People who light a kitchen worktop, a dining table or a hall from a single ceiling outlet need light in several directions at once. They want a ceiling spotlight bar: a slim bar with four small lamp heads in fixed places, each turned and tilted by hand without tools, and staying where it is put. The wall switch turns it on. The heads are to look plain and square-edged, without vents, and the light sources must not show as bright points. One electrician on a ladder must be able to connect it with both hands free. It serves in dry rooms at up to 25 °C, about five hours a day.

| Need | Target or limit |
|---|---|
| Volume | 20,000 a year |
| Works cost | 40 euros at most |
| Supply and safety | 230 V, 50 Hz, earthed; IEC 60598-1, IP20 |
| Ceiling side | Two 4 mm screws; house cable 10 mm across, three wires up to 2.5 mm² |
| Length | 950 mm at most; outer heads at least 650 mm apart |
| Depth under the ceiling, at any aim | 160 mm at most |
| Everything at the ceiling outlet | Within 280 x 90 mm |
| Each head, without its mount | 60 mm at most along any edge |
| Mass | 2.2 kg at most |
| Light | At least 350 lm a head; 70% left after 20,000 h |
| Aim | At least 280° round and 80° of tilt, straight down included |
| Effort to turn a head | 0.15 to 0.4 N m on either axis |
| Ceiling fixing | Bears four times the product's weight |
| Rough handling | 50 N down on any head, in line with its vertical axis; 2.5 N m against any end of travel; at most 60% of yield |

# The design

**What the limits ask**

At the 2.2 kg limit, four times the weight is 2.2 x 9.81 x 4 = 86 N. The harder case is 50 N on an outer head, because it bends the bar and pries at the ceiling. I place the heads 250 mm apart, so the outer two are 750 mm apart on an 850 mm bar. A turning head reaches 50 mm from its vertical axis, about level with the bar's ends.

**Main choices**

| Choice | Taken | Alternative | Why it loses |
|---|---|---|---|
| Power | One driver at the ceiling, heads in series | A mains driver in each head | Four drivers to pay for, more heat in a 60 mm head, 230 V across moving joints |
| Bar | Steel tube 20 x 20 x 1.2 mm | Solid steel, same outline | 20 x 20 x 847 mm weighs 2.66 kg alone; the tube weighs 0.6 kg |
| Joints to the bar | Silver brazing | Threads in the wall | 1.2 mm holds about one turn of a 1 mm pitch |
| Drag | Disc spring and set nut | Rigid clamping | Slight wear would release the grip |
| Mounting | Wired bracket, plug-in lamp | Wiring the lamp directly | Someone must hold the lamp |

The cost aim decides the first row.

**Where the 230 V stops**

Each head has three white LEDs in series. Twelve at about 2.9 V make 35 V; at 500 mA that is 17.5 W, or 78% of a 22.5 W isolated driver. Only this low voltage enters the bar. A closed junction box makes the series links. The price is that one open LED darkens all four heads.

**A bar that is also the cable duct**

Two hollow posts, 150 mm apart, carry the bar 8 mm below a mirror plate. Posts, pivots and stop studs end flush with the tube's bore, leaving it clear. Each 7 mm post bore passes two 3.2 mm cables. Six 12 mm holes in the bar's roof, later capped, let the assembler draw them through.

The weakest section is the wiring hole beside a post, 284 mm from the outer head. There 50 N x 284 mm over a net section modulus of 307 mm³ gives 46 MPa, 0.20 of the steel's 235. The peak at the hole's edge is much higher and sets the tube's height; see the check.

An aluminium tube would be lighter but does not survive silver brazing. Steel takes the brazing, then one nickel plating for the whole frame.

**Joints that hold an aim**

*Pan.* A steel pivot with a 5 mm bore passes through each U-shaped yoke. The yoke turns between two nylon washers, pressed by a disc spring and a ring nut. A washer keyed to two flats keeps the drag from unscrewing the nut. With 115 N, an assumed friction of 0.2, two faces and a 6.1 mm mean radius, the drag is 0.28 N m. Nuts are set on a torque gauge to 0.3.

A pin in the yoke meets a stud under the bar. Both are 4.5 mm across, at 12 and 13.5 mm from the axis, which leaves 322° of travel and keeps the cable from winding up.

*Tilt.* Square-necked screws key an acetal bush and a steel stop washer to each yoke leg. The head's wall turns between the bush and a nylon washer. The stop washer's two straight sides meet ribs in the head at level and straight down. Spring and lock nut lie inside the head, out of sight.

**Heat out of a closed cube**

Each board makes 35 / 4 x 0.5 = 4.4 W. The head is 48 x 48 x 52 mm, with about 0.013 m² of metal surface. About 1.2 W leaves as light, and bare brushed metal sheds only some 7 W/m²K, so it runs (4.4 - 1.2) / (7 x 0.013) = 35 K above the room. The rear half is therefore 3 mm aluminium and backs the board through a soft thermal pad. An FR4 board with thermal vias passes the heat to it. A white reflector and a frosted diffuser are meant to hide the LED points, to be judged on a lit head; an O-ring presses both against the window.

**Connecting it with both hands free**

The bare bracket goes up first on two screws and is wired. The lamp then hangs from it on a steel wire shorter than its flex, while the electrician plugs it in. The canopy is pushed up over four started M3 screws, slid 6 mm sideways and let down into notches; then the screws are tightened.

The 20 mm driver lies beside the terminals rather than over them, so the canopy is only 30 mm high.

**Pieces and processes**

| Piece | Material | Process, and what it asks |
|---|---|---|
| Bar | S235 steel | Sawn welded tube, drilled; plain round holes |
| Posts, pivots | S235 steel | Turned; pivots also milled and tapped |
| Ceiling bracket | S235 steel, 1.5 mm | Progressive die, zinc; holes clear of bends |
| Canopy | DC01 steel, 1 mm | Pierced and folded, nickel; corner reliefs |
| Mirror plate | DC01 steel, 1.5 mm | Compound die, chrome |
| Yoke, stop washer | S355 steel, 3 mm and 2 mm | Stamped; yoke also folded and countersunk |
| Keyed washer | 304 stainless steel | Stamped |
| Ring nut | Brass | Turned, nickel |
| Stop pin, stud | C10C steel | Cold headed |
| Tilt screw | 23MnB4 steel | Cold headed, thread rolled, hardened |
| Head halves | A380 aluminium | Die-cast for 80,000 heads; draft, even walls |
| Reflector, diffuser | Polycarbonate | Moulded |
| Tilt bush; end cap | Acetal; ABS | Moulded; the cap chromed |
| LED board; thermal pad | FR4; silicone | Etched and soldered; die-cut |

Bought, among others: driver, terminal block with plug, junction box, cord grips and clamp, springs, nylon washers, O-rings, blanking caps, lamp nuts, clinch nuts and standoffs, safety wire and standard screws.

**Order of assembly**

1. Braze posts, pivots and studs into the bar; plate it.
2. Hang each empty head in its yoke and set the tilt drag. Then fit cable, pad, board, optics and front.
3. Hang the yokes on the pivots, with the pan washers and nuts strung on the cables. Set the pan drag.
4. Draw and grip the cables; cap the holes and ends.
5. Add plate, canopy, nuts, driver, junction box and earth.

**Check against the brief**

| Target | Verdict |
|---|---|
| Volume | Not shown: dies and moulds suit it, but 10 brazed joints and 12 gauge-set nuts a lamp need cycle times |
| Cost | Not costed; one driver, one series string and standard fasteners serve it, but parts and labour must be added up against 40 euros before release |
| Supply and safety | Driver and terminals suit the supply; earth, insulation and IP20 to be tested |
| Ceiling side | Met: 4.5 mm slots, 11 mm grommet bore, 2.5 mm² terminals |
| Length, spread | Met: 851 mm at the worst aim, and 750 mm |
| Depth | Met: 152 mm at the worst tilt |
| Size at the outlet | Met: 240 x 80 mm |
| Head | Met: 52 mm |
| Mass | Not yet sure: about 2.1 kg leaves only 0.1 kg, so the bought parts must be weighed and the sum redone |
| Light and life | To be tested; about 400 lm a head and 78 °C at the LED junction estimated |
| Aim | Met: 322° and 90° |
| Effort | Met when new: both axes set to 0.3 N m; the head's weight and cable shift it by about 0.04. Drag after wear and creep of the plastic faces needs an endurance test |
| Fixing | To be tested with 86 N; the bracket's feet see about 29 MPa |
| Rough handling | To be tested; the two sharpest notches are estimated at 0.54 and 0.53 of yield |

The two notches set the bar's height and the yoke's thickness. One is the wiring hole beside a post, with 50 N on an outer head. A tube 14 mm high, with a net section modulus of 171 mm³, would reach an estimated 0.9 of yield there; the 20 mm one reaches 0.9 x 171 / 307 = 0.50. The other is the yoke beside its pan hole, with 2.5 N m on the stop. Sheet of 2 mm would reach 0.8; as the stress falls at least in proportion to the thickness, 3 mm reaches 0.8 x 2 / 3 = 0.53 at most. The weight of bar and heads beyond the wiring hole adds about 7% to its 0.50, making 0.54. Both estimates stay within the 0.6 allowed. The canopy's floor under the posts and the screws' square necks at the tilt stops still need their stresses worked out, then their load tests. Resetting the tilt drag means opening the head.

design.py (build123d, millimetres) builds the pieces and their assembly, and ends with product, the parts list, where each made piece names the folder of its shop programs. Its other words: bodies: what moves as one, the first standing still; joins: how the copies of a body hold; joints: a tree, each at 0 in the pose drawn; stops: copies that meet at the end of a range; cables: drawn only; order: each copy with the way it comes from, and how far; show: about six seconds of the product at work; stands: false if it is held, hung or bolted down; mounted: what a wall, door or bench holds; in_place: wound, tied or threaded where it sits; carries: the load of its use; yearly: how many are made in a year; spec: the ratings, loads, sizes and flows of such a product; tolerances: datums, sizes and fits that matter, by piece. Part 1 of 2:

FILE: design.py
"""Ceiling bar with four cube spotlights that pan and tilt: 230 V, one driver, four LED boards in series."""
from math import acos, cos, degrees, radians, sin, tan

from build123d import *


# Lamp thread M10 x 1 (ISO 261) with its flat nut and ISO 7093 washer, and M3
# Four turns of a lamp thread bear more than the hollow neck behind them.
LAMP_D, LAMP_PITCH, LAMP_HOLE, NUT_AF, NUT_H = 10, 1, 10.3, 14, 4
RELIEF_D, RELIEF_W, LEAD_IN = 8.6, 1.1, 0.6
WIDE_WASHER_D, WIDE_WASHER_BORE, WIDE_WASHER_T = 30, 10.5, 2.5
M3, M3_PITCH, M3_CORE, M3_BLANK, M3_CLOSE, M3_CLEAR = 3, 0.5, 2.5, 2.7, 3.2, 3.4

# Bar, caps and posts. Posts, pivots and stop studs are brazed in and end flush with the bore, which stays clear for the cables.
LENGTH, BAR_W, BAR_H, BAR_R, CAP_T = 850, 20, 20, 1.5, 1.5
HEAD_PITCH, POST_PITCH, POST_D, POST_H = 250, 150, 13, 8
BAR_WALL, POST_STUB, POST_BORE, MOUTH_R, SPIGOT_HOLE, BRAZE_PLAY = 1.2, 11, 7, 0.7, 9, 0.2
ACCESS_D, ACCESS_BESIDE = 12, 16  # a wiring hole in the roof over each pivot and beside each post
PLUG_L, PLUG_WALL, PLUG_PLAY, MOULD_R = 7, 1.2, 0.4, 0.3
RIB_R, RIB_TAPER, RIB_CRUSH = 0.9, 4, 0.3
BAR_L, SPIGOT_D = LENGTH - 2 * CAP_T, SPIGOT_HOLE - BRAZE_PLAY
HEAD_X = [(i - 1.5) * HEAD_PITCH for i in range(4)]
POST_X = [-POST_PITCH / 2, POST_PITCH / 2]
ACCESS_X = [*HEAD_X, POST_X[0] - ACCESS_BESIDE, POST_X[1] + ACCESS_BESIDE]

# Mirror plate and canopy
PLATE_L, PLATE_W, PLATE_T, PLATE_R = 240, 80, 1.5, 1
CANOPY_L, CANOPY_H = 200, 30
CANOPY_W, CANOPY_T, END_INSET, CORNER_GAP, BEND_RELIEF, CEILING_GAP = 70, 1, 4, 0.3, 0.5, 1.5
END_X = CANOPY_L / 2 - END_INSET

# Bayonet: the canopy is pushed up over four started screws, slid sideways and let down into its notches
# Its end walls stand free at their corners and give 0.5 either way, so the screws draw both tight on the bracket.
HANG_DROP, HANG_PITCH, HANG_SHIFT, HANG_LIFT, END_PLAY, SIDE_PLAY = 13, 36, 6, 1, 0.2, 1
HANGERS = [(end, side * HANG_PITCH / 2) for end in (-1, 1) for side in (-1, 1)]

# Ceiling bracket: two feet with slots for 4 mm ceiling screws, a sunk middle, and flanges whose tips lead the canopy on
BRACKET_H, BRACKET_T, FOOT_X, JOGGLE, JOGGLE_ANGLE, TIP_H, TIP_ANGLE, TIP_TAPER = 27, 1.5, 72, 3, 30, 8, 15, 7
SLOT_X, SLOT_L, SLOT_W, MAINS_X, MAINS_Y, MAINS_HOLE, BRACKET_EARTH = 83, 6, 4.5, -35, -15.5, 16, (40, -24)
EYE_X, EYE_Y, EYE_W, EYE_H, EYE_DROP, EYE_D, EYE_GAP = 16, -9, 10, 12, 7.5, 4, 2.5  # a lanced tab for the safety wire
BRACKET_L, BRACKET_W, BRACKET_Y = 2 * (END_X - CANOPY_T) - END_PLAY, CANOPY_W - 2 * CANOPY_T - HANG_SHIFT - SIDE_PLAY, HANG_SHIFT / 2
BEND_R, MIDDLE_Z = 1.5 * BRACKET_T, -JOGGLE - BRACKET_T / 2  # both in the middle of the sheet
LANCE_FROM, LANCE_TO = EYE_X - BEND_R - BEND_RELIEF, EYE_X + EYE_H + EYE_GAP

# Driver, plug-in terminal block, cord clamp, junction box, earth points and safety wire
DRIVER_L, DRIVER_W, DRIVER_H, DRIVER_Y, EAR_X, EAR_T, PORT_Y, PORT_Z = 110, 30, 20, 18, 60, 2, 4, 14
BLOCK_L, BLOCK_W, BLOCK_H, BLOCK_WEB, POLE_PITCH, PORT_D, PORT_DEPTH, BOND_Z = 20, 27, 14, 4.5, 10, 4, 4, 3
MAINS_PLUG_L, LATCH_L, LATCH_W, BARB, CLAMP_X, CLAMP_Y, CLAMP_PITCH, CLAMP_W = 18, 12, 6, 0.6, -46, -10, 14, 7
BOX_L, BOX_H, BOX_X, BOX_Y, BOX_PITCH, ENTRY_PITCH = 36, 12, 42, -19, 16, 5
GROMMET_BORE, GROMMET_LIP, HOOK_D, HOOK_WIRE = 11, 1.5, 9, 1.5
CANOPY_EARTH, TAG_L, TAG_T, TOOTHED_T, EYELET_L, EYELET_T = (-85, 24), 14, 0.8, 0.8, 6, 1.5
TETHER_AT = (-EYELET_L, -1)  # the wire leaves over the lamp's centre of gravity
STANDOFF_H, CLINCH_D, CLINCH_BODY, CLINCH_NUT_SHANK, CLINCH_NUT_H = 4, 4.2, 6.4, 1.4, 1.6
DRIVER_SCREWS = [(s * EAR_X, DRIVER_Y) for s in (-1, 1)]
MAINS_SCREWS = [(MAINS_X, MAINS_Y + s * POLE_PITCH / 2) for s in (-1, 1)]
CLAMP_SCREWS = [(CLAMP_X, CLAMP_Y + s * CLAMP_PITCH / 2) for s in (-1, 1)]
BOX_SCREWS = [(BOX_X + s * BOX_PITCH / 2, BOX_Y) for s in (-1, 1)]
STANDOFFS = [*DRIVER_SCREWS, *CLAMP_SCREWS, *BOX_SCREWS, CANOPY_EARTH, TETHER_AT]

# Yoke
YOKE_SPAN, YOKE_DROP, YOKE_W, YOKE_T, YOKE_R = 56.6, 41, 15, 3, 2.4

# Pan joint, from the top: collar, nylon washer, yoke, nylon washer, keyed washer, disc spring, and a ring nut that sets the drag
COLLAR_D, COLLAR_T, KEYED_D, KEYED_T, PAN_NUT_T, SPANNER_PITCH, SPANNER_HOLE = 16, 4.6, 16.5, 0.8, 2.5, 12, 2
PAN_D, PAN_PITCH, PAN_FLATS, PAN_HOLE, PAN_TIP, PIVOT_BORE, KEY_PLAY = 8, 0.5, 7, 8.2, 0.3, 5, 0.1  # M8 x 0.5, DIN 13
NYLON_BORE, NYLON_T, GRUB_L, GRUB_BITE, SLEEVE_D, SLEEVE_L = 8.4, 0.5, 6, 0.2, 4.2, 15
PAN_SPRING_D, PAN_SPRING_T, PAN_SPRING_H = 16, 0.4, 0.7  # DIN 2093 C16, 0.9 high when free
PIN_X, PIN_RIVET_D, PIN_RIVET_H, STOP_X, STOP_HEAD, STOP_H = -12, 4, 0.8, 13.5, 4.5, 2.5
PIN_D, PIN_H = 3, 4.2
YOKE_GAP = COLLAR_T + NYLON_T
KEYED_Z = -YOKE_GAP - YOKE_T - NYLON_T - KEYED_T
PAN_NUT_Z = KEYED_Z - PAN_SPRING_H - PAN_NUT_T
PIVOT_END = PAN_NUT_Z - PAN_TIP

# Tilt joint, from outside: leg, bush, the cube's wall, nylon washer, stop washer, disc spring, and a lock nut that sets the drag
# The screw's square neck keys bush and stop washer to the leg, so the cube alone turns, between plastic faces.
TILT_HEAD, TILT_KEY = 6, 2
TILT_RANGE, TILT_L, NECK_L, SQUARE, SQUARE_R, CONE_H, KEY_DEPTH = 90, 16, 10, 3.5, 0.5, 0.7, 1.2
BUSH_D, BUSH_T, BUSH_L, TILT_BORE, TILT_PLAY, TILT_FACE = 12, 1.8, 2.4, 7.2, 0.2, 20.8
TILT_WASHER_D, TILT_WASHER_BORE, TILT_WASHER_T, STOP_T, STOP_REACH = 10, 5.3, 1, 2, 9.5
TILT_SPRING_D, TILT_SPRING_T, TILT_SPRING_H = 10, 0.3, 0.45  # 0.65 high when free
BUSH_SEAT = YOKE_SPAN / 2 - YOKE_T - BUSH_T
STOP_FACE = TILT_FACE - TILT_WASHER_T - STOP_T

# Head: z runs along the beam, from the tilt axis
CUBE, BACK, SEAM, FRONT, SEAM_BREAK, WINDOW_D = 48, -14, 12, 38, 0.3, 40
SIDE_DRAFT, CAST_R = 1, 0.8  # the cube's sides lean in from the seam

# Inside and back of the head
BODY_WALL, BODY_FLOOR, FRONT_WALL, ROOM_R, CORE_DRAFT, BOSS_DRAFT = 3, 3, 1.5, 2, 2, 3
LIP_H, LIP_PLAY, BOSS_D, STOP_RIB_W, STOP_RIB_PITCH, POCKET_W, POCKET_R = 2, 0.2, 6, 3, 14, 24.4, 6
SADDLE_Y, SADDLE_Z, SADDLE_R, SADDLE_DISH = 15, -5.5, 9, 30  # the top rear edge is dished where it passes under the cable
CORNER, SINK_D, SINK_H, CORNER_TAP, BOARD_TAP, TAP_ROOM = 19, 6.5, 2.6, 8, 5.5, 1.5
SEAT, SEAT_D, SEAT_STOCK, WELL_D, RECESS_D, GRIP_HOLE, PAD_T, PAD_SQUEEZE = -5.5, 24, 0.3, 9, 18, 6, 0.5, 0.06
BOARD_W, BOARD_L, BOARD_R, BOARD_T, BOARD_PITCH, WIRE_HOLE, SOLDER_X, SOLDER_Y = 24, 38, 4, 1.6, 30, 4, 1.5, -6
DIFFUSER_D, DIFFUSER_T, DIFFUSER_STEP, DIFFUSER_PLAY = 42, 1.2, 0.6, 0.4
REFLECTOR_WALL, REFLECTOR_R, SHOULDER_D, SHOULDER_H, THROAT_H = 1.2, 75, 22.6, 3, 1.5
RING_BORE, RING_CORD, RING_GAP = 19, 2.5, 2
THROAT_D = RING_BORE - 2 * REFLECTOR_WALL
CORNERS = [(CORNER, CORNER), (-CORNER, -CORNER)]
BOARD_SCREWS = [(0, -BOARD_PITCH / 2), (0, BOARD_PITCH / 2)]
FLOOR = BACK + BODY_FLOOR
BOSS_TOP = SEAT + PAD_T - PAD_SQUEEZE
BOARD_TOP = BOSS_TOP + BOARD_T
REFLECTOR_H = FRONT - FRONT_WALL - DIFFUSER_T - BOARD_TOP - RING_GAP

PAN, TILT, SWAY = [33, 27, 24, 24], [23, 23, 23, 25], [10, 10, 10, 55]
CABLE_D = 3.2
CORE_D, MAINS_D, FLEX_D, HOUSE_D, TETHER_D, LOOP_REACH, LOOP_DROP, LOOP_R = 1.2, 2.4, 5.4, 10, 1, 44, 23, 13

STANDING = (Align.CENTER, Align.CENTER, Align.MIN)
HANGING = (Align.CENTER, Align.CENTER, Align.MAX)


# Shapes that several pieces share

def turned(*outline):
    """A round part from its half section (radius, z)."""
    with BuildPart() as part:
        with BuildSketch(Plane.XZ):
            Polygon(*outline, align=None)
        revolve()
    return part.part


def tube(outer, bore, length):
    return turned((bore / 2, 0), (outer / 2, 0), (outer / 2, length), (bore / 2, length))


def tapped(depth):
    """A blind M3 hole down from z = 0, with the tap drill's room and point."""
    r, floor = M3_CORE / 2, -depth - TAP_ROOM
    return turned((0, 0), (0, floor - 0.6 * r), (r, floor), (r, -depth), (M3 / 2, -depth), (M3 / 2, 0))


def channel(span, height, t, r):
    """Section of a sheet folded to a U, its outside standing on y = 0."""
    with BuildSketch() as section:
        with Locations((0, height)):
            RectangleRounded(span, 2 * height, r + t)
            RectangleRounded(span - 2 * t, 2 * (height - t), r, mode=Mode.SUBTRACT)
        Rectangle(span, 2 * height, mode=Mode.INTERSECT)
    return section.sketch


def corner_bosses(play=0):
    """The two corners that take the head's closing screws."""
    side = CUBE - 2 * CORNER + BOSS_D + 2 * play
    with BuildSketch() as bosses:
        with Locations((CUBE / 2, CUBE / 2), (-CUBE / 2, -CUBE / 2)):
            RectangleRounded(side, side, ROOM_R)
    return bosses.sketch


def cup(depth, wall, floor):
    """One half of the cube, standing on its rim."""
    with BuildPart() as half:
        with BuildSketch(Plane.XY.offset(SEAM_BREAK)):
            RectangleRounded(CUBE, CUBE, CAST_R)
        extrude(amount=depth - SEAM_BREAK, taper=SIDE_DRAFT)
        extrude(half.faces().sort_by(Axis.Z)[0], SEAM_BREAK, taper=45)
        with BuildSketch() as room:
            Rectangle(CUBE - 2 * wall, CUBE - 2 * wall)
            add(corner_bosses(), mode=Mode.SUBTRACT)
            fillet([v for v in room.vertices() if max(abs(v.X), abs(v.Y)) > CUBE / 2 - wall - 0.01], ROOM_R)
        extrude(amount=depth - floor, mode=Mode.SUBTRACT)
        draft(half.faces(Select.LAST).filter_by(Plane.XY, reverse=True), Plane.XY, -CORE_DRAFT)
        fillet(half.faces().filter_by(Plane.XY).sort_by(Axis.Z)[1].edges(), CAST_R)
    return half.part


def pedestal():
    """As cast on the head's floor: the LED seat, two bosses for the board, and two ribs that end the tilt."""
    top = Plane.XY.offset(BOSS_TOP + SEAT_STOCK)
    with BuildPart() as part:
        with BuildSketch(top) as plan:
            Circle(SEAT_D / 2)
            SlotCenterToCenter(BOARD_PITCH, BOSS_D, rotation=90)
            with GridLocations(0, STOP_RIB_PITCH, 1, 2):
                RectangleRounded(CUBE - 2 * BODY_WALL + 1, STOP_RIB_W, CAST_R)
            fillet([v for v in plan.vertices() if Vector(v).length < SEAT_D / 2 + 0.01 and abs(v.Y) > 1], 1.5)
        extrude(amount=FLOOR - top.origin.Z)
        draft(part.faces().filter_by(Plane.XY, reverse=True), top, BOSS_DRAFT)
        with Locations((0, 0, FLOOR)):
            Box(CUBE - 2, CUBE - 2, 1, align=HANGING)
        fillet(part.faces().filter_by(Plane.XY).sort_by(Axis.Z)[1].inner_wires()[0].edges(), CAST_R)
    return part.part


def bush_seat(reach):
    """What a side core forms in a cheek: the tilt bore, and a seat that is square to it."""
    slope, bore, seat, inside = tan(radians(BOSS_DRAFT)), TILT_BORE / 2, BUSH_D / 2 + TILT_PLAY, BODY_WALL + 1
    return turned((0, -inside), (bore - slope * inside, -inside), (bore, 0), (seat, 0), (seat + slope * reach, reach), (0, reach))


def square_hole():
    with BuildSketch() as hole:
        RectangleRounded(SQUARE + KEY_PLAY, SQUARE + KEY_PLAY, SQUARE_R)
    return hole.sketch


def bayonet(y):
    """Outline (y, height over the canopy's rim) of the slot for the screw at y: notch, way across, flared mouth."""
    r, screw = M3_CLEAR / 2, CEILING_GAP - HANG_DROP
    entry, across, notch = y - HANG_SHIFT, screw - HANG_LIFT, screw + M3 / 2
    return [(y - r, notch), (y - r, across + r), (entry + r, across + r), (entry + r, 1 - HANG_SHIFT), (y + r, 1),
            (entry - r, 1), (entry - r, across - r), (y + r, across - r), (y + r, notch)]


def bracket_line():
    """Middle line (x, z) of half the bracket: middle, joggle, foot, flange, tip."""
    x, z = (BRACKET_L - BRACKET_T) / 2, -BRACKET_T / 2
    return [(0, MIDDLE_Z), (FOOT_X - JOGGLE / tan(radians(JOGGLE_ANGLE)), MIDDLE_Z), (FOOT_X, z), (x, z),
            (x, TIP_H - BRACKET_H), (x - TIP_H * tan(radians(TIP_ANGLE)), -BRACKET_H)]


def bell(wall):
    """The reflector's hollow, grown by wall."""
    with BuildPart() as solid:
        with BuildSketch(Plane.XZ):
            with BuildLine():
                side = RadiusArc((THROAT_D / 2 + wall, 0), (WINDOW_D / 2 + wall, REFLECTOR_H), -REFLECTOR_R)
                Polyline(side @ 1, (0, REFLECTOR_H), (0, 0), side @ 0)
            make_face()
        revolve()
    return solid.part


# Made pieces

def make_bar():
    with BuildPart() as bar:
        with BuildSketch(Plane.YZ), Locations((0, BAR_H / 2)):
            RectangleRounded(BAR_W, BAR_H, BAR_R)
            Rectangle(BAR_W - 2 * BAR_WALL, BAR_H - 2 * BAR_WALL, mode=Mode.SUBTRACT)
        extrude(amount=BAR_L / 2, both=True)
        for places, d in ((POST_X, SPIGOT_HOLE), (ACCESS_X, ACCESS_D)):
            with Locations([(x, 0, BAR_H) for x in places]):
                Hole(d / 2, BAR_WALL)
        with Locations([Location((x, 0, 0), (180, 0, 0)) for x in HEAD_X]):
            Hole(SPIGOT_HOLE / 2, BAR_WALL)
            with Locations((STOP_X, 0)):
                Hole(PIN_D / 2, BAR_WALL)
    return bar.part


def make_end_cap():
    """The plug clears the tube's raw bore; four tapered ribs, drawn as moulded, are crushed in it."""
    h, w = (side - 2 * BAR_WALL - PLUG_PLAY for side in (BAR_H, BAR_W))
    with BuildPart() as cap:
        with BuildSketch():
            RectangleRounded(BAR_H, BAR_W, BAR_R)
        extrude(amount=-CAP_T, taper=1)
        with BuildSketch():
            RectangleRounded(h, w, 2 * MOULD_R)
        extrude(amount=PLUG_L, taper=1)
        with BuildSketch(Plane.XY.offset(PLUG_L)):
            RectangleRounded(h - 2 * PLUG_WALL, w - 2 * PLUG_WALL, 2 * MOULD_R)
        extrude(amount=-PLUG_L, taper=1, mode=Mode.SUBTRACT)
        fillet(cap.edges(Select.LAST).group_by(Axis.Z)[0], MOULD_R)
        with BuildSketch():
            x, y = (side / 2 - BAR_WALL + RIB_CRUSH - RIB_R for side in (BAR_H, BAR_W))
            with Locations((x, 0), (-x, 0), (0, y), (0, -y)):
                Circle(RIB_R)
        extrude(amount=PLUG_L, taper=RIB_TAPER)
    return cap.part


def make_post():
    """Both mouths are rounded by more than the 0.5 that IEC 60598-1 asks of a cable entry."""
    r, bore, top = LAMP_D / 2, POST_BORE / 2, POST_H + POST_STUB
    with BuildPart() as post:
        with BuildSketch(Plane.XZ) as section:
            Polygon((bore, -BAR_WALL), (SPIGOT_D / 2, -BAR_WALL), (SPIGOT_D / 2, 0), (POST_D / 2, 0), (POST_D / 2, POST_H), (RELIEF_D / 2, POST_H),
                    (RELIEF_D / 2, POST_H + RELIEF_W), (r, POST_H + RELIEF_W), (r, top - LEAD_IN), (r - LEAD_IN, top), (bore, top), align=None)
            fillet(section.vertices().group_by(Axis.X)[0], MOUTH_R)
        revolve()
    return post.part


def make_mirror_plate():
    with BuildPart() as plate:
        with BuildSketch():
            RectangleRounded(PLATE_L, PLATE_W, PLATE_R)
            with GridLocations(POST_PITCH, 0, 2, 1):
                Circle(LAMP_HOLE / 2, mode=Mode.SUBTRACT)
        extrude(amount=PLATE_T)
    return plate.part


def make_canopy():
    """A folded box whose long walls run past the end walls and hide the screw heads."""
    t, bend = CANOPY_T, 2 * CANOPY_T
    with BuildPart() as canopy:
        for plane, span, length in ((Plane.YZ, CANOPY_W, 2 * END_X), (Plane.XZ, 2 * END_X, CANOPY_W)):
            with BuildSketch(plane):
                add(channel(span, CANOPY_H, t, t))
            extrude(amount=length / 2 - bend - BEND_RELIEF, both=True)
        with BuildSketch(Plane.XY.offset(bend)):
            with GridLocations(0, CANOPY_W - t, 1, 2):
                Rectangle(CANOPY_L, t)
            with GridLocations(2 * END_X - t, 0, 2, 1):
                Rectangle(t, CANOPY_W - 2 * (t + CORNER_GAP))
        extrude(amount=CANOPY_H - bend)
        with BuildSketch(Plane.YZ), Locations((0, CANOPY_H)), GridLocations(HANG_PITCH, 0, 2, 1):
            Polygon(*bayonet(0), align=None)
        extrude(amount=END_X, both=True, mode=Mode.SUBTRACT)
        with GridLocations(POST_PITCH, 0, 2, 1):
            Hole(LAMP_HOLE / 2)
        with Locations(STANDOFFS):
            Hole(CLINCH_D / 2)
    return canopy.part


def make_ceiling_bracket():
    with BuildPart() as bracket:
        with BuildSketch(Plane.XZ):
            with BuildLine():
                FilletPolyline(*bracket_line(), radius=BEND_R)
            trace(line_width=BRACKET_T)
        extrude(amount=BRACKET_W / 2, both=True)
        chamfer(bracket.faces().sort_by(Axis.Z)[0].edges().sort_by(SortBy.LENGTH)[:2], TIP_TAPER)
        mirror(about=Plane.YZ)
        with BuildSketch():
            with Locations((0, -BRACKET_Y)), GridLocations(2 * SLOT_X, 0, 2, 1):
                SlotCenterToCenter(SLOT_L, SLOT_W)
            with Locations((0, MAINS_Y)):
                Circle(MAINS_HOLE / 2)
            with Locations(*MAINS_SCREWS, BRACKET_EARTH):
                Circle(CLINCH_D / 2)
            with Locations((LANCE_FROM, EYE_Y)):
                Rectangle(LANCE_TO - LANCE_FROM, EYE_W + 2 * EYE_GAP, align=(Align.MIN, Align.CENTER))
        extrude(amount=-JOGGLE - BRACKET_T, mode=Mode.SUBTRACT)
        with BuildSketch(Plane.XZ.offset(-EYE_Y)):
            with BuildLine():
                FilletPolyline((LANCE_FROM, MIDDLE_Z), (EYE_X, MIDDLE_Z), (EYE_X, MIDDLE_Z - EYE_H), radius=BEND_R)
            trace(line_width=BRACKET_T)
        extrude(amount=EYE_W / 2, both=True)
        with Locations(Plane((EYE_X, EYE_Y, MIDDLE_Z - EYE_DROP), z_dir=(1, 0, 0))):
            Hole(EYE_D / 2, BRACKET_T)
        with Locations([Plane((s * BRACKET_L / 2, y - BRACKET_Y, -HANG_DROP), z_dir=(s, 0, 0)) for s, y in HANGERS]):
            Hole(CLINCH_D / 2, BRACKET_T)
    return bracket.part


def make_pan_pivot():
    """Two flats on its thread hold the keyed washer; a nylon grub screw in the collar grips the cable through its sleeve."""
    r, bore = PAN_D / 2, PIVOT_BORE / 2
    with BuildPart() as pivot:
        with BuildSketch(Plane.XZ) as section:
            Polygon((bore, PIVOT_END), (r - PAN_TIP, PIVOT_END), (r, PAN_NUT_Z), (r, -COLLAR_T), (COLLAR_D / 2, -COLLAR_T), (COLLAR_D / 2, 0),
                    (SPIGOT_D / 2, 0), (SPIGOT_D / 2, BAR_WALL), (bore, BAR_WALL), align=None)
            fillet(section.vertices().group_by(Axis.X)[0], MOUTH_R)
        revolve()
        with Locations((0, 0, -YOKE_GAP - YOKE_T)), GridLocations(PAN_FLATS + PAN_D, 0, 2, 1):
            Box(PAN_D, PAN_D, PAN_D, align=HANGING, mode=Mode.SUBTRACT)
        with BuildSketch(Plane.XZ), Locations((0, -COLLAR_T / 2)):
            Circle(M3 / 2)
        extrude(amount=-COLLAR_D, mode=Mode.SUBTRACT)
    return pivot.part

def make_pan_washer():
    """Keyed to the pivot, it keeps the yoke's drag off spring and nut."""
    with BuildPart() as washer:
        Cylinder(KEYED_D / 2, KEYED_T, align=STANDING)
        with BuildSketch():
            Circle(PAN_HOLE / 2)
            Rectangle(PAN_FLATS + 2 * KEY_PLAY, KEYED_D, mode=Mode.INTERSECT)
        extrude(amount=KEYED_T, mode=Mode.SUBTRACT)
    return washer.part

def make_pan_nut():
    with BuildPart() as nut:
        add(tube(COLLAR_D, PAN_D, PAN_NUT_T))
        with GridLocations(SPANNER_PITCH, 0, 2, 1):
            Hole(SPANNER_HOLE / 2)
    return nut.part


def make_yoke():
    with BuildPart() as yoke:
        with BuildSketch(Plane.XZ):
            add(channel(YOKE_SPAN, YOKE_DROP, YOKE_T, YOKE_R), rotation=180)
        extrude(amount=YOKE_W / 2, both=True)
        with Locations([Plane((s * YOKE_SPAN / 2, 0, -YOKE_DROP), z_dir=(s, 0, 0)) for s in (-1, 1)]):
            Cylinder(YOKE_W / 2, YOKE_T, align=HANGING)
            CounterSinkHole(SQUARE / 2, TILT_HEAD / 2, 2 * YOKE_T, 90)
        with BuildSketch(Plane.YZ), Locations((0, -YOKE_DROP)):
            add(square_hole())
        extrude(amount=YOKE_SPAN, both=True, mode=Mode.SUBTRACT)
        Hole(PAN_HOLE / 2)
        with Locations((PIN_X, 0)):
            Hole(PIN_D / 2)
    return yoke.part


def make_stop_pin():
    """A shouldered rivet that stands on the yoke's bridge."""
    r, rivet, end = PIN_D / 2, PIN_RIVET_D / 2, -YOKE_T - PIN_RIVET_H
    with BuildPart() as pin:
        with BuildSketch(Plane.XZ) as section:
            Polygon((0, end), (rivet, end), (rivet, -YOKE_T), (r, -YOKE_T), (r, 0), (STOP_HEAD / 2, 0), (STOP_HEAD / 2, PIN_H), (0, PIN_H), align=None)
            fillet(section.vertices().group_by(Axis.Y)[0].sort_by(Axis.X)[-1], 0.6)
        revolve()
    return pin.part


def make_stop_stud():
    """Under the bar, in the stop pin's way."""
    with BuildPart() as stud:
        Cylinder(STOP_HEAD / 2, STOP_H, align=STANDING)
        chamfer(stud.edges().sort_by(Axis.Z)[-1], SEAM_BREAK)
        Cylinder((PIN_D - BRAZE_PLAY) / 2, BAR_WALL, align=HANGING)
    return stud.part


def make_tilt_screw():
    with BuildPart() as screw:
        Cone(TILT_HEAD / 2 - CONE_H, TILT_HEAD / 2, CONE_H, align=HANGING)
        with BuildSketch():
            RectangleRounded(SQUARE, SQUARE, SQUARE_R)
        extrude(amount=-NECK_L)
        Cylinder(M3_BLANK / 2, TILT_L, align=HANGING)
        with Locations((0, 0, -TILT_L)):
            Cylinder(M3 / 2, TILT_L - NECK_L - M3_PITCH, align=STANDING)
        with BuildSketch():
            RegularPolygon(TILT_KEY / 2, 6, major_radius=False)
        extrude(amount=-KEY_DEPTH, mode=Mode.SUBTRACT)
    return screw.part


def make_tilt_bush():
    """Its neck keeps it in the cheek while the yoke's leg slides up its chamfer."""
    r, neck, slope = BUSH_D / 2, (TILT_BORE - TILT_PLAY) / 2, tan(radians(BOSS_DRAFT))
    with BuildPart() as bush:
        add(turned((0, -BUSH_L), (neck - slope * BUSH_L, -BUSH_L), (neck, 0), (r, 0), (r, BUSH_T - LEAD_IN), (r - 2 * LEAD_IN, BUSH_T), (0, BUSH_T)))
        extrude(square_hole(), BUSH_L, both=True, mode=Mode.SUBTRACT)
    return bush.part


def stop_outline():
    """Corners (x, y, radius) of the stop washer: one straight side meets the head's rib at level aim, the other straight down."""
    return [(-SEAT, -SEAT, -SEAT), (-STOP_REACH, -SEAT, 1), (-STOP_REACH, 0, 1), (0, -STOP_REACH, 1), (-SEAT, -STOP_REACH, 1)]


def make_stop_washer():
    with BuildPart() as washer:
        with BuildSketch() as plan:
            Polygon(*(corner[:2] for corner in stop_outline()), align=None)
            for x, y, radius in stop_outline():
                fillet(plan.vertices().sort_by_distance((x, y))[0], radius)
            add(square_hole(), mode=Mode.SUBTRACT)
        extrude(amount=STOP_T)
    return washer.part


def make_head_body(drilled=True):
    """The heat sink: the board is screwed onto two bosses; the seat between them backs it, through the pad, out to beyond the O-ring."""
    lip = CUBE - 2 * (FRONT_WALL + LIP_PLAY)
    with BuildPart() as body:
        with Locations(Location((0, 0, SEAM), (180, 0, 90))):
            add(cup(SEAM - BACK, BODY_WALL, BODY_FLOOR))
        with BuildSketch(Plane.XY.offset(SEAM)):
            RectangleRounded(lip, lip, ROOM_R)
            RectangleRounded(CUBE - 2 * BODY_WALL, CUBE - 2 * BODY_WALL, ROOM_R, mode=Mode.SUBTRACT)
            add(corner_bosses(play=2.5), mode=Mode.SUBTRACT)
        extrude(amount=LIP_H, taper=BOSS_DRAFT)
        add(pedestal())
        with BuildSketch(Plane.XY.offset(SADDLE_Z)), Locations((0, SADDLE_Y + SADDLE_R + SADDLE_DISH)):
            Circle(SADDLE_DISH)
        revolve(axis=Axis((0, SADDLE_Y, SADDLE_Z), (-1, 0, 0)), revolution_arc=90, mode=Mode.SUBTRACT)
        for d, mouth, bottom in ((WELL_D, BOSS_TOP + SEAT_STOCK, FLOOR + BODY_FLOOR), (RECESS_D, BACK, FLOOR)):
            with BuildSketch(Plane.XY.offset(mouth)):
                Circle(d / 2)
            extrude(amount=bottom - mouth, taper=2 * BOSS_DRAFT, mode=Mode.SUBTRACT)
            fillet([e for e in body.edges(Select.LAST) if e.is_closed and abs(e.center().Z - bottom) < 0.01], CAST_R)
        with BuildSketch(Plane.XY.offset(BACK)), Locations(CORNERS):
            Circle(SINK_D / 2)
        extrude(amount=SINK_H, taper=BOSS_DRAFT, mode=Mode.SUBTRACT)
        Hole(GRIP_HOLE / 2)
        with Locations([Plane((s * BUSH_SEAT, 0, 0), z_dir=(s, 0, 0)) for s in (-1, 1)]):
            add(bush_seat(1), mode=Mode.SUBTRACT)
        if drilled:
            with BuildSketch(Plane.XY.offset(SEAT)):
                RectangleRounded(2 * TILT_FACE, POCKET_W, POCKET_R)
            extrude(amount=SEAM - SEAT, mode=Mode.SUBTRACT)
            with Locations([(x, y, BOSS_TOP) for x, y in BOARD_SCREWS]):
                Cylinder(BOSS_D / 2 + 2, 1, align=STANDING, mode=Mode.SUBTRACT)
                add(tapped(BOARD_TAP), mode=Mode.SUBTRACT)
            with Locations(CORNERS):
                Hole(M3_CLEAR / 2)
    return body.part


def make_head_front(drilled=True):
    with BuildPart() as front:
        with Locations((0, 0, SEAM)):
            add(cup(FRONT - SEAM, FRONT_WALL, FRONT_WALL))
        Hole(WINDOW_D / 2)
        if drilled:
            with Locations([Location((x, y, SEAM), (180, 0, 0)) for x, y in CORNERS]):
                add(tapped(CORNER_TAP), mode=Mode.SUBTRACT)
    return front.part


def make_diffuser():
    """Alike on both sides: one step enters the window, the other centres the reflector."""
    with BuildPart() as diffuser:
        Cylinder(DIFFUSER_D / 2, DIFFUSER_T)
        Cylinder((WINDOW_D - DIFFUSER_PLAY) / 2, DIFFUSER_T + 2 * DIFFUSER_STEP)
        fillet(diffuser.edges(Select.NEW).filter_by(GeomType.CIRCLE), MOULD_R)
    return diffuser.part


def make_reflector():
    """Its shoulder stands on an O-ring, which takes up the tolerances between board and window."""
    with BuildPart() as reflector:
        add(bell(REFLECTOR_WALL))
        Cylinder(SHOULDER_D / 2, SHOULDER_H, align=STANDING)
        add(bell(0), mode=Mode.SUBTRACT)
        add(tube(RING_BORE, THROAT_D, -THROAT_H))
    return reflector.part


def make_led_board():
    with BuildPart() as board:  # FR4 with thermal vias in place of an aluminium core
        with BuildSketch():
            RectangleRounded(BOARD_W, BOARD_L, BOARD_R)
            Circle(WIRE_HOLE / 2, mode=Mode.SUBTRACT)
            with Locations(BOARD_SCREWS):
                Circle(M3_CLOSE / 2, mode=Mode.SUBTRACT)
        extrude(amount=BOARD_T)
    return board.part


def make_thermal_pad():
    return tube(SEAT_D, WIRE_HOLE, PAD_T)



def make_pan_head_screw(length):
    """ISO 7045, M3."""
    with BuildPart() as screw:
        Cylinder(2.8, 2.4, align=STANDING)
        fillet(screw.edges().sort_by(Axis.Z)[-1], 1.3)
        Cylinder(M3 / 2, length, align=HANGING)
        with BuildSketch(screw.faces().sort_by(Axis.Z)[-1]):
            Rectangle(3, 0.7)
            Rectangle(0.7, 3)
        extrude(amount=-1.2, mode=Mode.SUBTRACT)
    return screw.part


def make_grub_screw():
    """DIN 551, M3."""
    with BuildPart() as screw:
        Cylinder(M3 / 2, GRUB_L, align=STANDING)
        with Locations((0, 0, GRUB_L)):
            Box(2 * M3, 0.5, 1, align=HANGING, mode=Mode.SUBTRACT)
    return screw.part


def make_lock_nut():
    """ISO 10511, M3."""
    with BuildPart() as nut:
        with BuildSketch():
            RegularPolygon(5.5 / 2, 6, major_radius=False)
        extrude(amount=2.4)
        Cylinder(2.6, 4, align=STANDING)
        chamfer(nut.edges().sort_by(Axis.Z)[-1], 0.4)
        Hole(M3 / 2)
    return nut.part


def make_disc_spring(outer, bore, t, height):
    """As squeezed, standing on its inner rim."""
    return turned((bore / 2, 0), (outer / 2, height - t), (outer / 2, height), (bore / 2, t))


def make_lamp_nut():
    with BuildPart() as nut:
        with BuildSketch():
            RegularPolygon(NUT_AF / 2, 6, major_radius=False)
            Circle(LAMP_D / 2, mode=Mode.SUBTRACT)
        extrude(amount=NUT_H)
    return nut.part


def make_cord_grip():
    """Its flared head ends flush with the cube's back."""
    r, neck, t = CABLE_D / 2, GRIP_HOLE / 2, BODY_FLOOR
    return turned((r, 1 - t), (r + 0.6, -t), (neck + 1.2, -t), (neck + 1.2, 0), (neck, 0), (neck, t), (neck + 0.4, t), (neck - 0.3, t + 2), (r, t + 2))


def make_blanking_cap():
    r, end = ACCESS_D / 2, -BAR_WALL - 1.3
    return turned((0, 0), (r - 1, 0), (r - 1, end), (r - 0.3, end), (r + 0.35, -BAR_WALL), (r - 0.1, -BAR_WALL), (r - 0.1, 0),
                  (r + 1, 0), (r + 1, 0.3), (r - 1, 0.7), (0, 0.7))


def make_grommet():
    r, bore, lip = MAINS_HOLE / 2, GROMMET_BORE / 2, GROMMET_LIP
    return turned((bore, lip), (r + lip, lip), (r + lip, 0), (r, 0), (r, -BRACKET_T),
                  (r + lip, -BRACKET_T), (r + lip, -BRACKET_T - lip), (bore, -BRACKET_T - lip))


def make_clinch_bush(shank, height):
    return turned((M3 / 2, -shank), (CLINCH_D / 2, -shank), (CLINCH_D / 2, 0), (CLINCH_BODY / 2, 0), (CLINCH_BODY / 2, height), (M3 / 2, height))


def make_driver():
    """Mains terminals in the -x end; its sheathed LED lead leaves the +x end."""
    with BuildPart() as driver:
        Box(DRIVER_L, DRIVER_W, DRIVER_H, align=STANDING)
        fillet(driver.edges().filter_by(Axis.X).group_by(Axis.Z)[-1], 3)
        with BuildSketch():
            SlotCenterToCenter(2 * EAR_X, 9)
            with GridLocations(2 * EAR_X, 0, 2, 1):
                SlotCenterToCenter(1, M3_CLEAR, mode=Mode.SUBTRACT)
        extrude(amount=EAR_T)
        with Locations([(end * DRIVER_L / 2, y, PORT_Z) for end, y in ((-1, -PORT_Y), (-1, PORT_Y), (1, 0))]):
            Cylinder(CABLE_D / 2, 2 * PORT_DEPTH, rotation=(0, 90, 0), mode=Mode.SUBTRACT)
    return driver.part


def make_terminal_block():
    """Screw terminals and the earth pole's own lead in the +x end, sockets in the -x end."""
    with BuildPart() as block:
        Box(BLOCK_L, BLOCK_W, BLOCK_H, align=STANDING)
        with Locations((0, 0, BLOCK_H)), GridLocations(0, POLE_PITCH, 1, 2):
            CounterBoreHole(M3_CLEAR / 2, 3.2, BLOCK_H - BLOCK_WEB)
        with Locations((BLOCK_L / 2 - PORT_DEPTH, 0, BLOCK_H)), GridLocations(0, POLE_PITCH, 1, 3):
            Hole(PORT_D / 2, PORT_DEPTH)
        with Locations((0, 0, BLOCK_H / 2)), GridLocations(BLOCK_L, POLE_PITCH, 2, 3):
            Cylinder(PORT_D / 2, 2 * PORT_DEPTH, rotation=(0, 90, 0), mode=Mode.SUBTRACT)
        with Locations((BLOCK_L / 2, POLE_PITCH, BOND_Z)):
            Cylinder(MAINS_D / 2, 2 * PORT_DEPTH, rotation=(0, 90, 0), mode=Mode.SUBTRACT)
        with Locations((LATCH_L + (LATCH_W - BLOCK_L) / 2, BLOCK_W / 2, BLOCK_H / 2)):
            Box(LATCH_W, 2 * BARB, LATCH_W + 1, mode=Mode.SUBTRACT)
    return block.part


def make_mains_plug():
    """The terminal block's plug half, with its cover, cord grip and latch."""
    with BuildPart() as plug:
        Box(MAINS_PLUG_L, BLOCK_W, BLOCK_H - 2, align=(Align.MAX, Align.CENTER, Align.CENTER))
        chamfer(plug.edges().filter_by(Axis.Z).group_by(Axis.X)[0], 6)
        with BuildSketch(Plane.YZ), GridLocations(POLE_PITCH, 0, 3, 1):
            Circle(PORT_D / 2)
        extrude(amount=PORT_DEPTH)
        with Locations(Plane((-MAINS_PLUG_L, 0, 0), z_dir=(-1, 0, 0))):
            Hole(FLEX_D / 2, PORT_DEPTH)
        with BuildSketch(), Locations((0, BLOCK_W / 2)):
            Polygon((-LATCH_W, 0), (LATCH_L, 0), (LATCH_L, -BARB), (LATCH_L + 3, BARB), (LATCH_L + 3, 2 * BARB), (-LATCH_W, 2 * BARB), align=None)
        extrude(amount=LATCH_W / 2, both=True)
    return plug.part


def make_cord_clamp():
    """Screwed onto two standoffs, it squeezes the mains flex against the canopy's floor."""
    with BuildPart() as clamp:
        with BuildSketch():
            SlotCenterToCenter(CLAMP_PITCH, CLAMP_W, rotation=90)
        extrude(amount=BLOCK_WEB)
        with Locations((0, 0, BLOCK_WEB)), GridLocations(0, CLAMP_PITCH, 1, 2):
            CounterBoreHole(M3_CLEAR / 2, CLAMP_W / 2 + 0.5, BLOCK_WEB - EAR_T)
        with Locations((0, 0, 0.6 - FLEX_D / 2)):
            Cylinder(FLEX_D / 2, CLAMP_W, rotation=(0, 90, 0), mode=Mode.SUBTRACT)
    return clamp.part


def make_junction_box():
    """Closed all round; five sheaths end in the grips in its +x end."""
    with BuildPart() as box:
        Box(BOX_L, BLOCK_W, BOX_H, align=STANDING)
        fillet(box.edges().filter_by(Axis.Z), 1)
        with Locations((0, 0, BOX_H)), GridLocations(BOX_PITCH, 0, 2, 1):
            CounterBoreHole(M3_CLEAR / 2, 3.2, BOX_H - BLOCK_WEB)
        with Locations((BOX_L / 2, 0, BOX_H / 2)), GridLocations(0, ENTRY_PITCH, 1, 5):
            Cylinder(CABLE_D / 2, 2 * PORT_DEPTH, rotation=(0, 90, 0), mode=Mode.SUBTRACT)
    return box.part


def make_earth_tag():
    with BuildPart() as tag:
        with BuildSketch():
            Circle(3.5)
            Rectangle(TAG_L, 3, align=(Align.MIN, Align.CENTER))
            Circle(M3_CLOSE / 2, mode=Mode.SUBTRACT)
        extrude(amount=TAG_T)
        with BuildSketch(Plane.YZ.offset(TAG_L)), Locations((0, MAINS_D)):
            Circle(2)
            Circle(MAINS_D / 2, mode=Mode.SUBTRACT)
        extrude(amount=-6)
    return tag.part


def make_tether_eyelet():
    """Its barrel stands upright, in line with the pull."""
    with BuildPart() as eyelet:
        with BuildSketch():
            SlotCenterPoint((EYELET_L / 2, 0), (0, 0), 7)
            Circle(M3_CLOSE / 2, mode=Mode.SUBTRACT)
        extrude(amount=EYELET_T)
        with Locations((EYELET_L, 0, EYELET_T)):
            add(tube(3, TETHER_D, EYELET_L))
    return eyelet.part


# Places
BAR_Z = YOKE_GAP + YOKE_DROP + FRONT * sin(radians(max(TILT))) + CUBE / 2 * cos(radians(max(TILT)))
PLATE_Z = BAR_Z + BAR_H + POST_H
FLOOR_Z = PLATE_Z + PLATE_T + CANOPY_T
DECK_Z = FLOOR_Z + STANDOFF_H
CEILING = PLATE_Z + PLATE_T + CANOPY_H + CEILING_GAP
GRIPPED_Y = (SLEEVE_D - PIVOT_BORE) / 2
FLIP = Rot(180, 0, 0)
BRACKET = Pos(0, BRACKET_Y, CEILING)
MIDDLE = BRACKET * Pos(0, 0, -JOGGLE)
FLANGES = [Pos(s * BRACKET_L / 2, y, CEILING - HANG_DROP) * Rot(0, 90 * s, 0) for s, y in HANGERS]
MAINS_BLOCK = MIDDLE * Pos(MAINS_X, MAINS_Y, -BRACKET_T) * FLIP
MAINS_PLUG = MAINS_BLOCK * Pos(-BLOCK_L / 2, 0, BLOCK_H / 2)
DRIVER, BOX, EYELET = Pos(0, DRIVER_Y, DECK_Z), Pos(BOX_X, BOX_Y, DECK_Z), Pos(*TETHER_AT, DECK_Z)
EARTHS = [Pos(*CANOPY_EARTH, DECK_Z) * Rot(0, 0, -90), MIDDLE * Pos(*BRACKET_EARTH, -BRACKET_T - STANDOFF_H) * Rot(0, 180, 0)]
HOOK = BRACKET * Pos(EYE_X, EYE_Y, MIDDLE_Z - EYE_DROP - (EYE_D - HOOK_WIRE + HOOK_D) / 2 + 0.1)
PIVOTS = [Pos(x, 0, BAR_Z) for x in HEAD_X]
YOKES = [pivot * Pos(0, 0, -YOKE_GAP) * Rot(0, 0, pan) for pivot, pan in zip(PIVOTS, PAN)]
HEADS = [yoke * Pos(0, 0, -YOKE_DROP) * Rot(90 + tilt, 0, 0) for yoke, tilt in zip(YOKES, TILT)]
AXLES = [yoke * Pos(0, 0, -YOKE_DROP) * side for yoke in YOKES for side in (Rot(0, -90, 0), Rot(0, 90, 90))]

if __name__ == "__main__":
    cap, post, pivot, yoke, tilt_screw = make_end_cap(), make_post(), make_pan_pivot(), make_yoke(), make_tilt_screw()
    body, front, diffuser, reflector = make_head_body(), make_head_front(), make_diffuser(), make_reflector()
    board, pad, bush, stop_washer, lock_nut = make_led_board(), make_thermal_pad(), make_tilt_bush(), make_stop_washer(), make_lock_nut()
    screw, middle_screw, long_screw = (make_pan_head_screw(length) for length in (6, 8, 30))
    standoff, clinch_nut = make_clinch_bush(CANOPY_T, STANDOFF_H), make_clinch_bush(CLINCH_NUT_SHANK, CLINCH_NUT_H)
    pan_spring = make_disc_spring(PAN_SPRING_D, PAN_HOLE, PAN_SPRING_T, PAN_SPRING_H)
    tilt_spring = make_disc_spring(TILT_SPRING_D, M3_CLOSE, TILT_SPRING_T, TILT_SPRING_H)
    assembly = Compound(children=[
        Pos(0, 0, BAR_Z) * make_bar(),  # Bar-1
        *[Pos(s * BAR_L / 2, 0, BAR_Z + BAR_H / 2) * Rot(0, -90 * s, 0) * cap for s in (-1, 1)],  # End cap

        *[Pos(x, 0, BAR_Z + BAR_H) * make_blanking_cap() for x in ACCESS_X],  # Blanking cap
        *[Pos(x, 0, BAR_Z + BAR_H) * post for x in POST_X],  # Post

        *[Pos(x, 0, FLOOR_Z) * tube(WIDE_WASHER_D, WIDE_WASHER_BORE, WIDE_WASHER_T) for x in POST_X],  # Canopy washer
        *[Pos(x, 0, FLOOR_Z + WIDE_WASHER_T) * make_lamp_nut() for x in POST_X],  # Canopy nut
        Pos(0, 0, PLATE_Z) * make_mirror_plate(),  # Mirror plate-1
        Pos(0, 0, PLATE_Z + PLATE_T) * make_canopy(),  # Canopy-1
        BRACKET * make_ceiling_bracket(),  # Ceiling bracket-1
        *[at * Pos(0, 0, -BRACKET_T) * FLIP * clinch_nut for at in FLANGES],  # Clinch nut
        *[MIDDLE * Pos(x, y) * clinch_nut for x, y in MAINS_SCREWS],  # Clinch nut
        *[at * Pos(0, 0, END_PLAY / 2 + CANOPY_T) * middle_screw for at in FLANGES],  # Canopy screw
        *[Pos(x, y, FLOOR_Z) * standoff for x, y in STANDOFFS],  # Clinch standoff
        EARTHS[1] * Pos(0, 0, -STANDOFF_H) * standoff,  # Clinch standoff
        DRIVER * make_driver(),  # Driver-1
        *[Pos(x, y, DECK_Z + EAR_T) * screw for x, y in DRIVER_SCREWS],  # Driver screw
        *[at * make_earth_tag() for at in EARTHS],  # Earth tag
        *[at * Pos(0, 0, TAG_T) * tube(6, M3_CLOSE, TOOTHED_T) for at in EARTHS],  # Toothed washer
        *[at * Pos(0, 0, TAG_T + TOOTHED_T) * screw for at in EARTHS],  # Earth screw
        EYELET * make_tether_eyelet(),  # Tether eyelet-1
        EYELET * Pos(0, 0, EYELET_T) * tube(6, M3_CLOSE, TOOTHED_T),  # Toothed washer
        EYELET * Pos(0, 0, EYELET_T + TOOTHED_T) * screw,  # Tether screw-1
        HOOK * Rot(90, 0, 0) * Torus(HOOK_D / 2, HOOK_WIRE / 2),  # Tether hook-1
        MIDDLE * Pos(0, MAINS_Y) * make_grommet(),  # Grommet-1
        MAINS_BLOCK * make_terminal_block(),  # Terminal block-1
        *[MAINS_BLOCK * Pos(0, s * POLE_PITCH / 2, BLOCK_WEB) * middle_screw for s in (-1, 1)],  # Block screw
        MAINS_PLUG * make_mains_plug(),  # Mains plug-1
        Pos(CLAMP_X, CLAMP_Y, DECK_Z) * make_cord_clamp(),  # Cord clamp-1
        *[Pos(x, y, DECK_Z + EAR_T) * screw for x, y in CLAMP_SCREWS],  # Clamp screw
        BOX * make_junction_box(),  # Junction box-1
        *[Pos(x, y, DECK_Z + BLOCK_WEB) * middle_screw for x, y in BOX_SCREWS],  # Block screw
        *[at * pivot for at in PIVOTS],  # Pan pivot
        *[at * Pos(0, GRIPPED_Y, PIVOT_END - PAN_TIP) * tube(SLEEVE_D, CABLE_D, SLEEVE_L) for at in PIVOTS],  # Cable sleeve
        *[at * Pos(0, GRIPPED_Y + SLEEVE_D / 2 - GRUB_BITE, -COLLAR_T / 2) * Rot(-90, 0, 0) * make_grub_screw() for at in PIVOTS],  # Cord grip screw
        *[at * Pos(STOP_X, 0, 0) * FLIP * make_stop_stud() for at in PIVOTS],  # Stop stud
        *[at * Pos(0, 0, z) * tube(COLLAR_D, NYLON_BORE, NYLON_T) for at in YOKES for z in (0, -YOKE_T - NYLON_T)],  # Pan friction washer
        *[at * yoke for at in YOKES],  # Yoke
        *[at * Pos(PIN_X, 0, 0) * make_stop_pin() for at in YOKES],  # Stop pin
        *[at * Pos(0, 0, KEYED_Z) * make_pan_washer() for at in PIVOTS],  # Pan washer
        *[at * Pos(0, 0, KEYED_Z - PAN_SPRING_H) * pan_spring for at in PIVOTS],  # Pan disc spring
        *[at * Pos(0, 0, PAN_NUT_Z) * Rot(0, 0, -50) * make_pan_nut() for at in PIVOTS],  # Pan nut, thread lock
        *[at * body for at in HEADS],  # Head body
        *[at * front for at in HEADS],  # Head front
        *[at * Pos(0, 0, FLOOR) * make_cord_grip() for at in HEADS],  # Cord grip
        *[at * Pos(0, 0, SEAT - PAD_SQUEEZE) * pad for at in HEADS],  # Thermal pad
        *[at * Pos(0, 0, BOSS_TOP) * board for at in HEADS],  # LED board
        *[at * Pos(x, y, BOARD_TOP) * screw for at in HEADS for x, y in BOARD_SCREWS],  # Board screw
        *[at * Pos(0, 0, BOARD_TOP + RING_GAP / 2) * Torus((RING_BORE + RING_CORD) / 2, RING_CORD / 2) for at in HEADS],  # O-ring
        *[at * Pos(0, 0, BOARD_TOP + RING_GAP) * reflector for at in HEADS],  # Reflector
        *[at * Pos(0, 0, FRONT - FRONT_WALL - DIFFUSER_T / 2) * diffuser for at in HEADS],  # Diffuser
        *[at * Pos(x, y, BACK + SINK_H) * FLIP * long_screw for at in HEADS for x, y in CORNERS],  # Head screw
        *[at * Pos(0, 0, YOKE_SPAN / 2) * tilt_screw for at in AXLES],  # Tilt screw
        *[at * Pos(0, 0, BUSH_SEAT) * bush for at in AXLES],  # Tilt bush
        *[at * Pos(0, 0, STOP_FACE + STOP_T) * tube(TILT_WASHER_D, TILT_WASHER_BORE, TILT_WASHER_T) for at in AXLES],  # Tilt friction washer
        *[at * Pos(0, 0, STOP_FACE) * stop_washer for at in AXLES],  # Stop washer
        *[at * Pos(0, 0, STOP_FACE - TILT_SPRING_H) * tilt_spring for at in AXLES],  # Tilt disc spring
        *[at * Pos(0, 0, STOP_FACE - TILT_SPRING_H) * FLIP * lock_nut for at in AXLES],  # Tilt nut
    ])

UP, DOWN, LEFT, RIGHT, FORE, AFT = (0, 0, 1), (0, 0, -1), (-1, 0, 0), (1, 0, 0), (0, -1, 0), (0, 1, 0)
INSIDE = Pos(0, 0, FLOOR_Z)


def spot(place, *point):
    return list((place * Pos(*point)).position)


def way(place, *direction):
    return list((place * Pos(*direction)).position - place.position)


def via(place, *points, body="frame"):
    """Points (x, y, z, direction) of a cable, as they lie on that place."""
    return [[body, spot(place, *at), way(place, *direction)] for *at, direction in points]


def port(place, x, y, z, direction):
    """Into or out of the hole in an end face at x."""
    inner = x - PORT_DEPTH * x / abs(x)
    return via(place, *((at, y, z, direction) for at in sorted((x, inner), reverse=direction == LEFT)))


def wire(d, colour, through):
    return {"d": d, "finish": colour + " plastic", "through": through}


def entry(k):
    """Into the junction box, k entries behind its middle one."""
    return port(BOX, BOX_L / 2, k * ENTRY_PITCH, BOX_H / 2, LEFT)


def head_cable(n):
    """Two cores from the board's pads, in one sheath from the head's grip through loop, pivot, bar and post to the junction box."""
    x, pivot, yoke, head, sway = HEAD_X[n - 1], PIVOTS[n - 1], YOKES[n - 1], HEADS[n - 1], SWAY[n - 1]
    s, lane = 1 if x > 0 else -1, POST_BORE / 4 if n in (1, 4) else -POST_BORE / 4
    post, inward = Pos(s * POST_PITCH / 2, 0, BAR_Z), (-s, 0, 0)
    run = via(head, (0, 0, SEAT - 0.5, DOWN), (0, 0, BACK, DOWN), body=f"head {n}")
    loop = (0, LOOP_REACH, -LOOP_DROP, UP), (0, LOOP_REACH - LOOP_R, LOOP_R - LOOP_DROP, FORE), (0, LOOP_R, LOOP_R - 4 - LOOP_DROP, FORE)
    run += via(yoke * Rot(0, 0, -sway), *loop, body=f"yoke {n}")
    run += via(pivot, (0, GRIPPED_Y, KEYED_Z, UP), (0, GRIPPED_Y, 0, UP), (-10 * s, lane, 9, inward))
    run += via(post, *[(50 * s, 2 * lane, BAR_H / 2, inward)] * (lane > 0), (10 * s, lane, BAR_H - 10, inward), (0, lane, BAR_H, UP),
               (0, lane, BAR_H + POST_H + POST_STUB, UP))
    if s < 0:  # along the back wall under the driver, and round the right post
        run += via(INSIDE, (-76 + lane, 9, 17 - lane, AFT), (-60, 28 - lane, 2, RIGHT), (70, 28 - lane, 2, RIGHT), (87 - lane, 0, 9, FORE))
    else:
        run += via(INSIDE, (74 + lane, -8, 17 + lane, (-0.5, -1, 0)))
    cores = [via(head, (side * CORE_D / 2, 0, SEAT - 0.5, UP), (side * CORE_D / 2, 0, BOARD_TOP, UP),
                 (side * SOLDER_X, SOLDER_Y, BOARD_TOP + CORE_D / 2, FORE), body=f"head {n}") for side in (1, -1)]
    return [wire(CABLE_D, "grey", run + entry((-1, -2, 1, 0)[n - 1])), wire(CORE_D, "red", cores[0]), wire(CORE_D, "black", cores[1])]


# LED string: the junction box puts the four heads in series on the driver's lead; 35 V at 500 mA, about 400 lm a head.
# In the canopy every LED core lies in a 300 V sheath or in that closed box, whose entries face away from the mains.
cables = [cable for n in (1, 2, 3, 4) for cable in head_cable(n)]
cables += [wire(CABLE_D, "grey", port(DRIVER, DRIVER_L / 2, 0, PORT_Z, RIGHT) + via(INSIDE, (68, 4, 15, FORE)) + entry(2))]

# Mains: the house cable ends in the terminal block, whose earth pole has a lead of its own to the bracket.
# The lamp's flex runs from its plug in a hairpin to the cord clamp; live and neutral go on to the driver, earth, the longest, to the canopy.
STRIPPED_Z, FLEX_END = -BRACKET_T - 2 * GROMMET_LIP, INSIDE * Pos(CLAMP_X - CLAMP_W, CLAMP_Y, FLEX_D / 2)
hairpin = via(INSIDE, (-75, -21, 12, (0, -1, -1)), (-60, -30, 3, RIGHT), (2, -30, 3, RIGHT), (12, -20, 3, AFT), (2, CLAMP_Y, 3, LEFT))
flex = port(MAINS_PLUG, -MAINS_PLUG_L, 0, 0, LEFT) + hairpin + via(FLEX_END, (2 * CLAMP_W, 0, 0, LEFT), (0, 0, 0, LEFT))
cables += [wire(HOUSE_D, "grey", via(MIDDLE, (0, MAINS_Y, JOGGLE, DOWN), (0, MAINS_Y, STRIPPED_Z, DOWN))), wire(FLEX_D, "white", flex)]
for side, colour, onward in (
        (-1, "green-yellow", via(INSIDE, (-75, -12, 5, LEFT), (-86, 0, 6, AFT)) + port(EARTHS[0], TAG_L, 0, MAINS_D, LEFT)),
        (0, "blue", via(INSIDE, (-64, 0, 9, (0, 1, 0.6)), (-65, 14, 18, AFT)) + port(DRIVER, -DRIVER_L / 2, PORT_Y, PORT_Z, RIGHT)),
        (1, "brown", via(INSIDE, (-60, 0, 8, (0, 1, 1)), (-61, 8, 17, AFT)) + port(DRIVER, -DRIVER_L / 2, -PORT_Y, PORT_Z, RIGHT))):
    house = via(MIDDLE, (0, MAINS_Y + side * MAINS_D, STRIPPED_Z, DOWN)) + port(MAINS_BLOCK, BLOCK_L / 2, -side * POLE_PITCH, BLOCK_H / 2, LEFT)
    cables += [wire(MAINS_D, colour, house), wire(MAINS_D, colour, flex + onward)]
cables += [wire(MAINS_D, "green-yellow", port(MAINS_BLOCK, BLOCK_L / 2, POLE_PITCH, BOND_Z, RIGHT) + port(EARTHS[1], TAG_L, 0, MAINS_D, LEFT))]

# The safety wire, nylon-coated steel rope, is shorter than the flex: the lamp hangs level on it, 100 lower, while it is plugged in or opened.
rope = via(EYELET, (EYELET_L, 0, EYELET_T, UP), (EYELET_L, 0, EYELET_T + EYELET_L, UP))
rope += via(INSIDE, (7, 1.5, 18, RIGHT), (46, -1, 20, RIGHT), (53, -1, 13, DOWN), (46, -1, 6, LEFT), (22, -1, 9, LEFT))
cables += [{"d": TETHER_D, "finish": "zinc steel", "through": rope + via(HOOK, (0, 0, HOOK_WIRE - HOOK_D / 2, FORE))}]

# Pan ends where the pin meets the stud under the bar.
PAN_END = 180 - degrees(acos((PIN_X**2 + STOP_X**2 - STOP_HEAD**2) / (2 * -PIN_X * STOP_X)))


def put(name, numbers, side, travel=60):
    return {"put": [f"{name}-{n}" for n in numbers], "from": side, "travel": travel}


def thread_on(copy, place, *path):
    return {"put": [copy], "path": [way(place, *move) for move in path]}
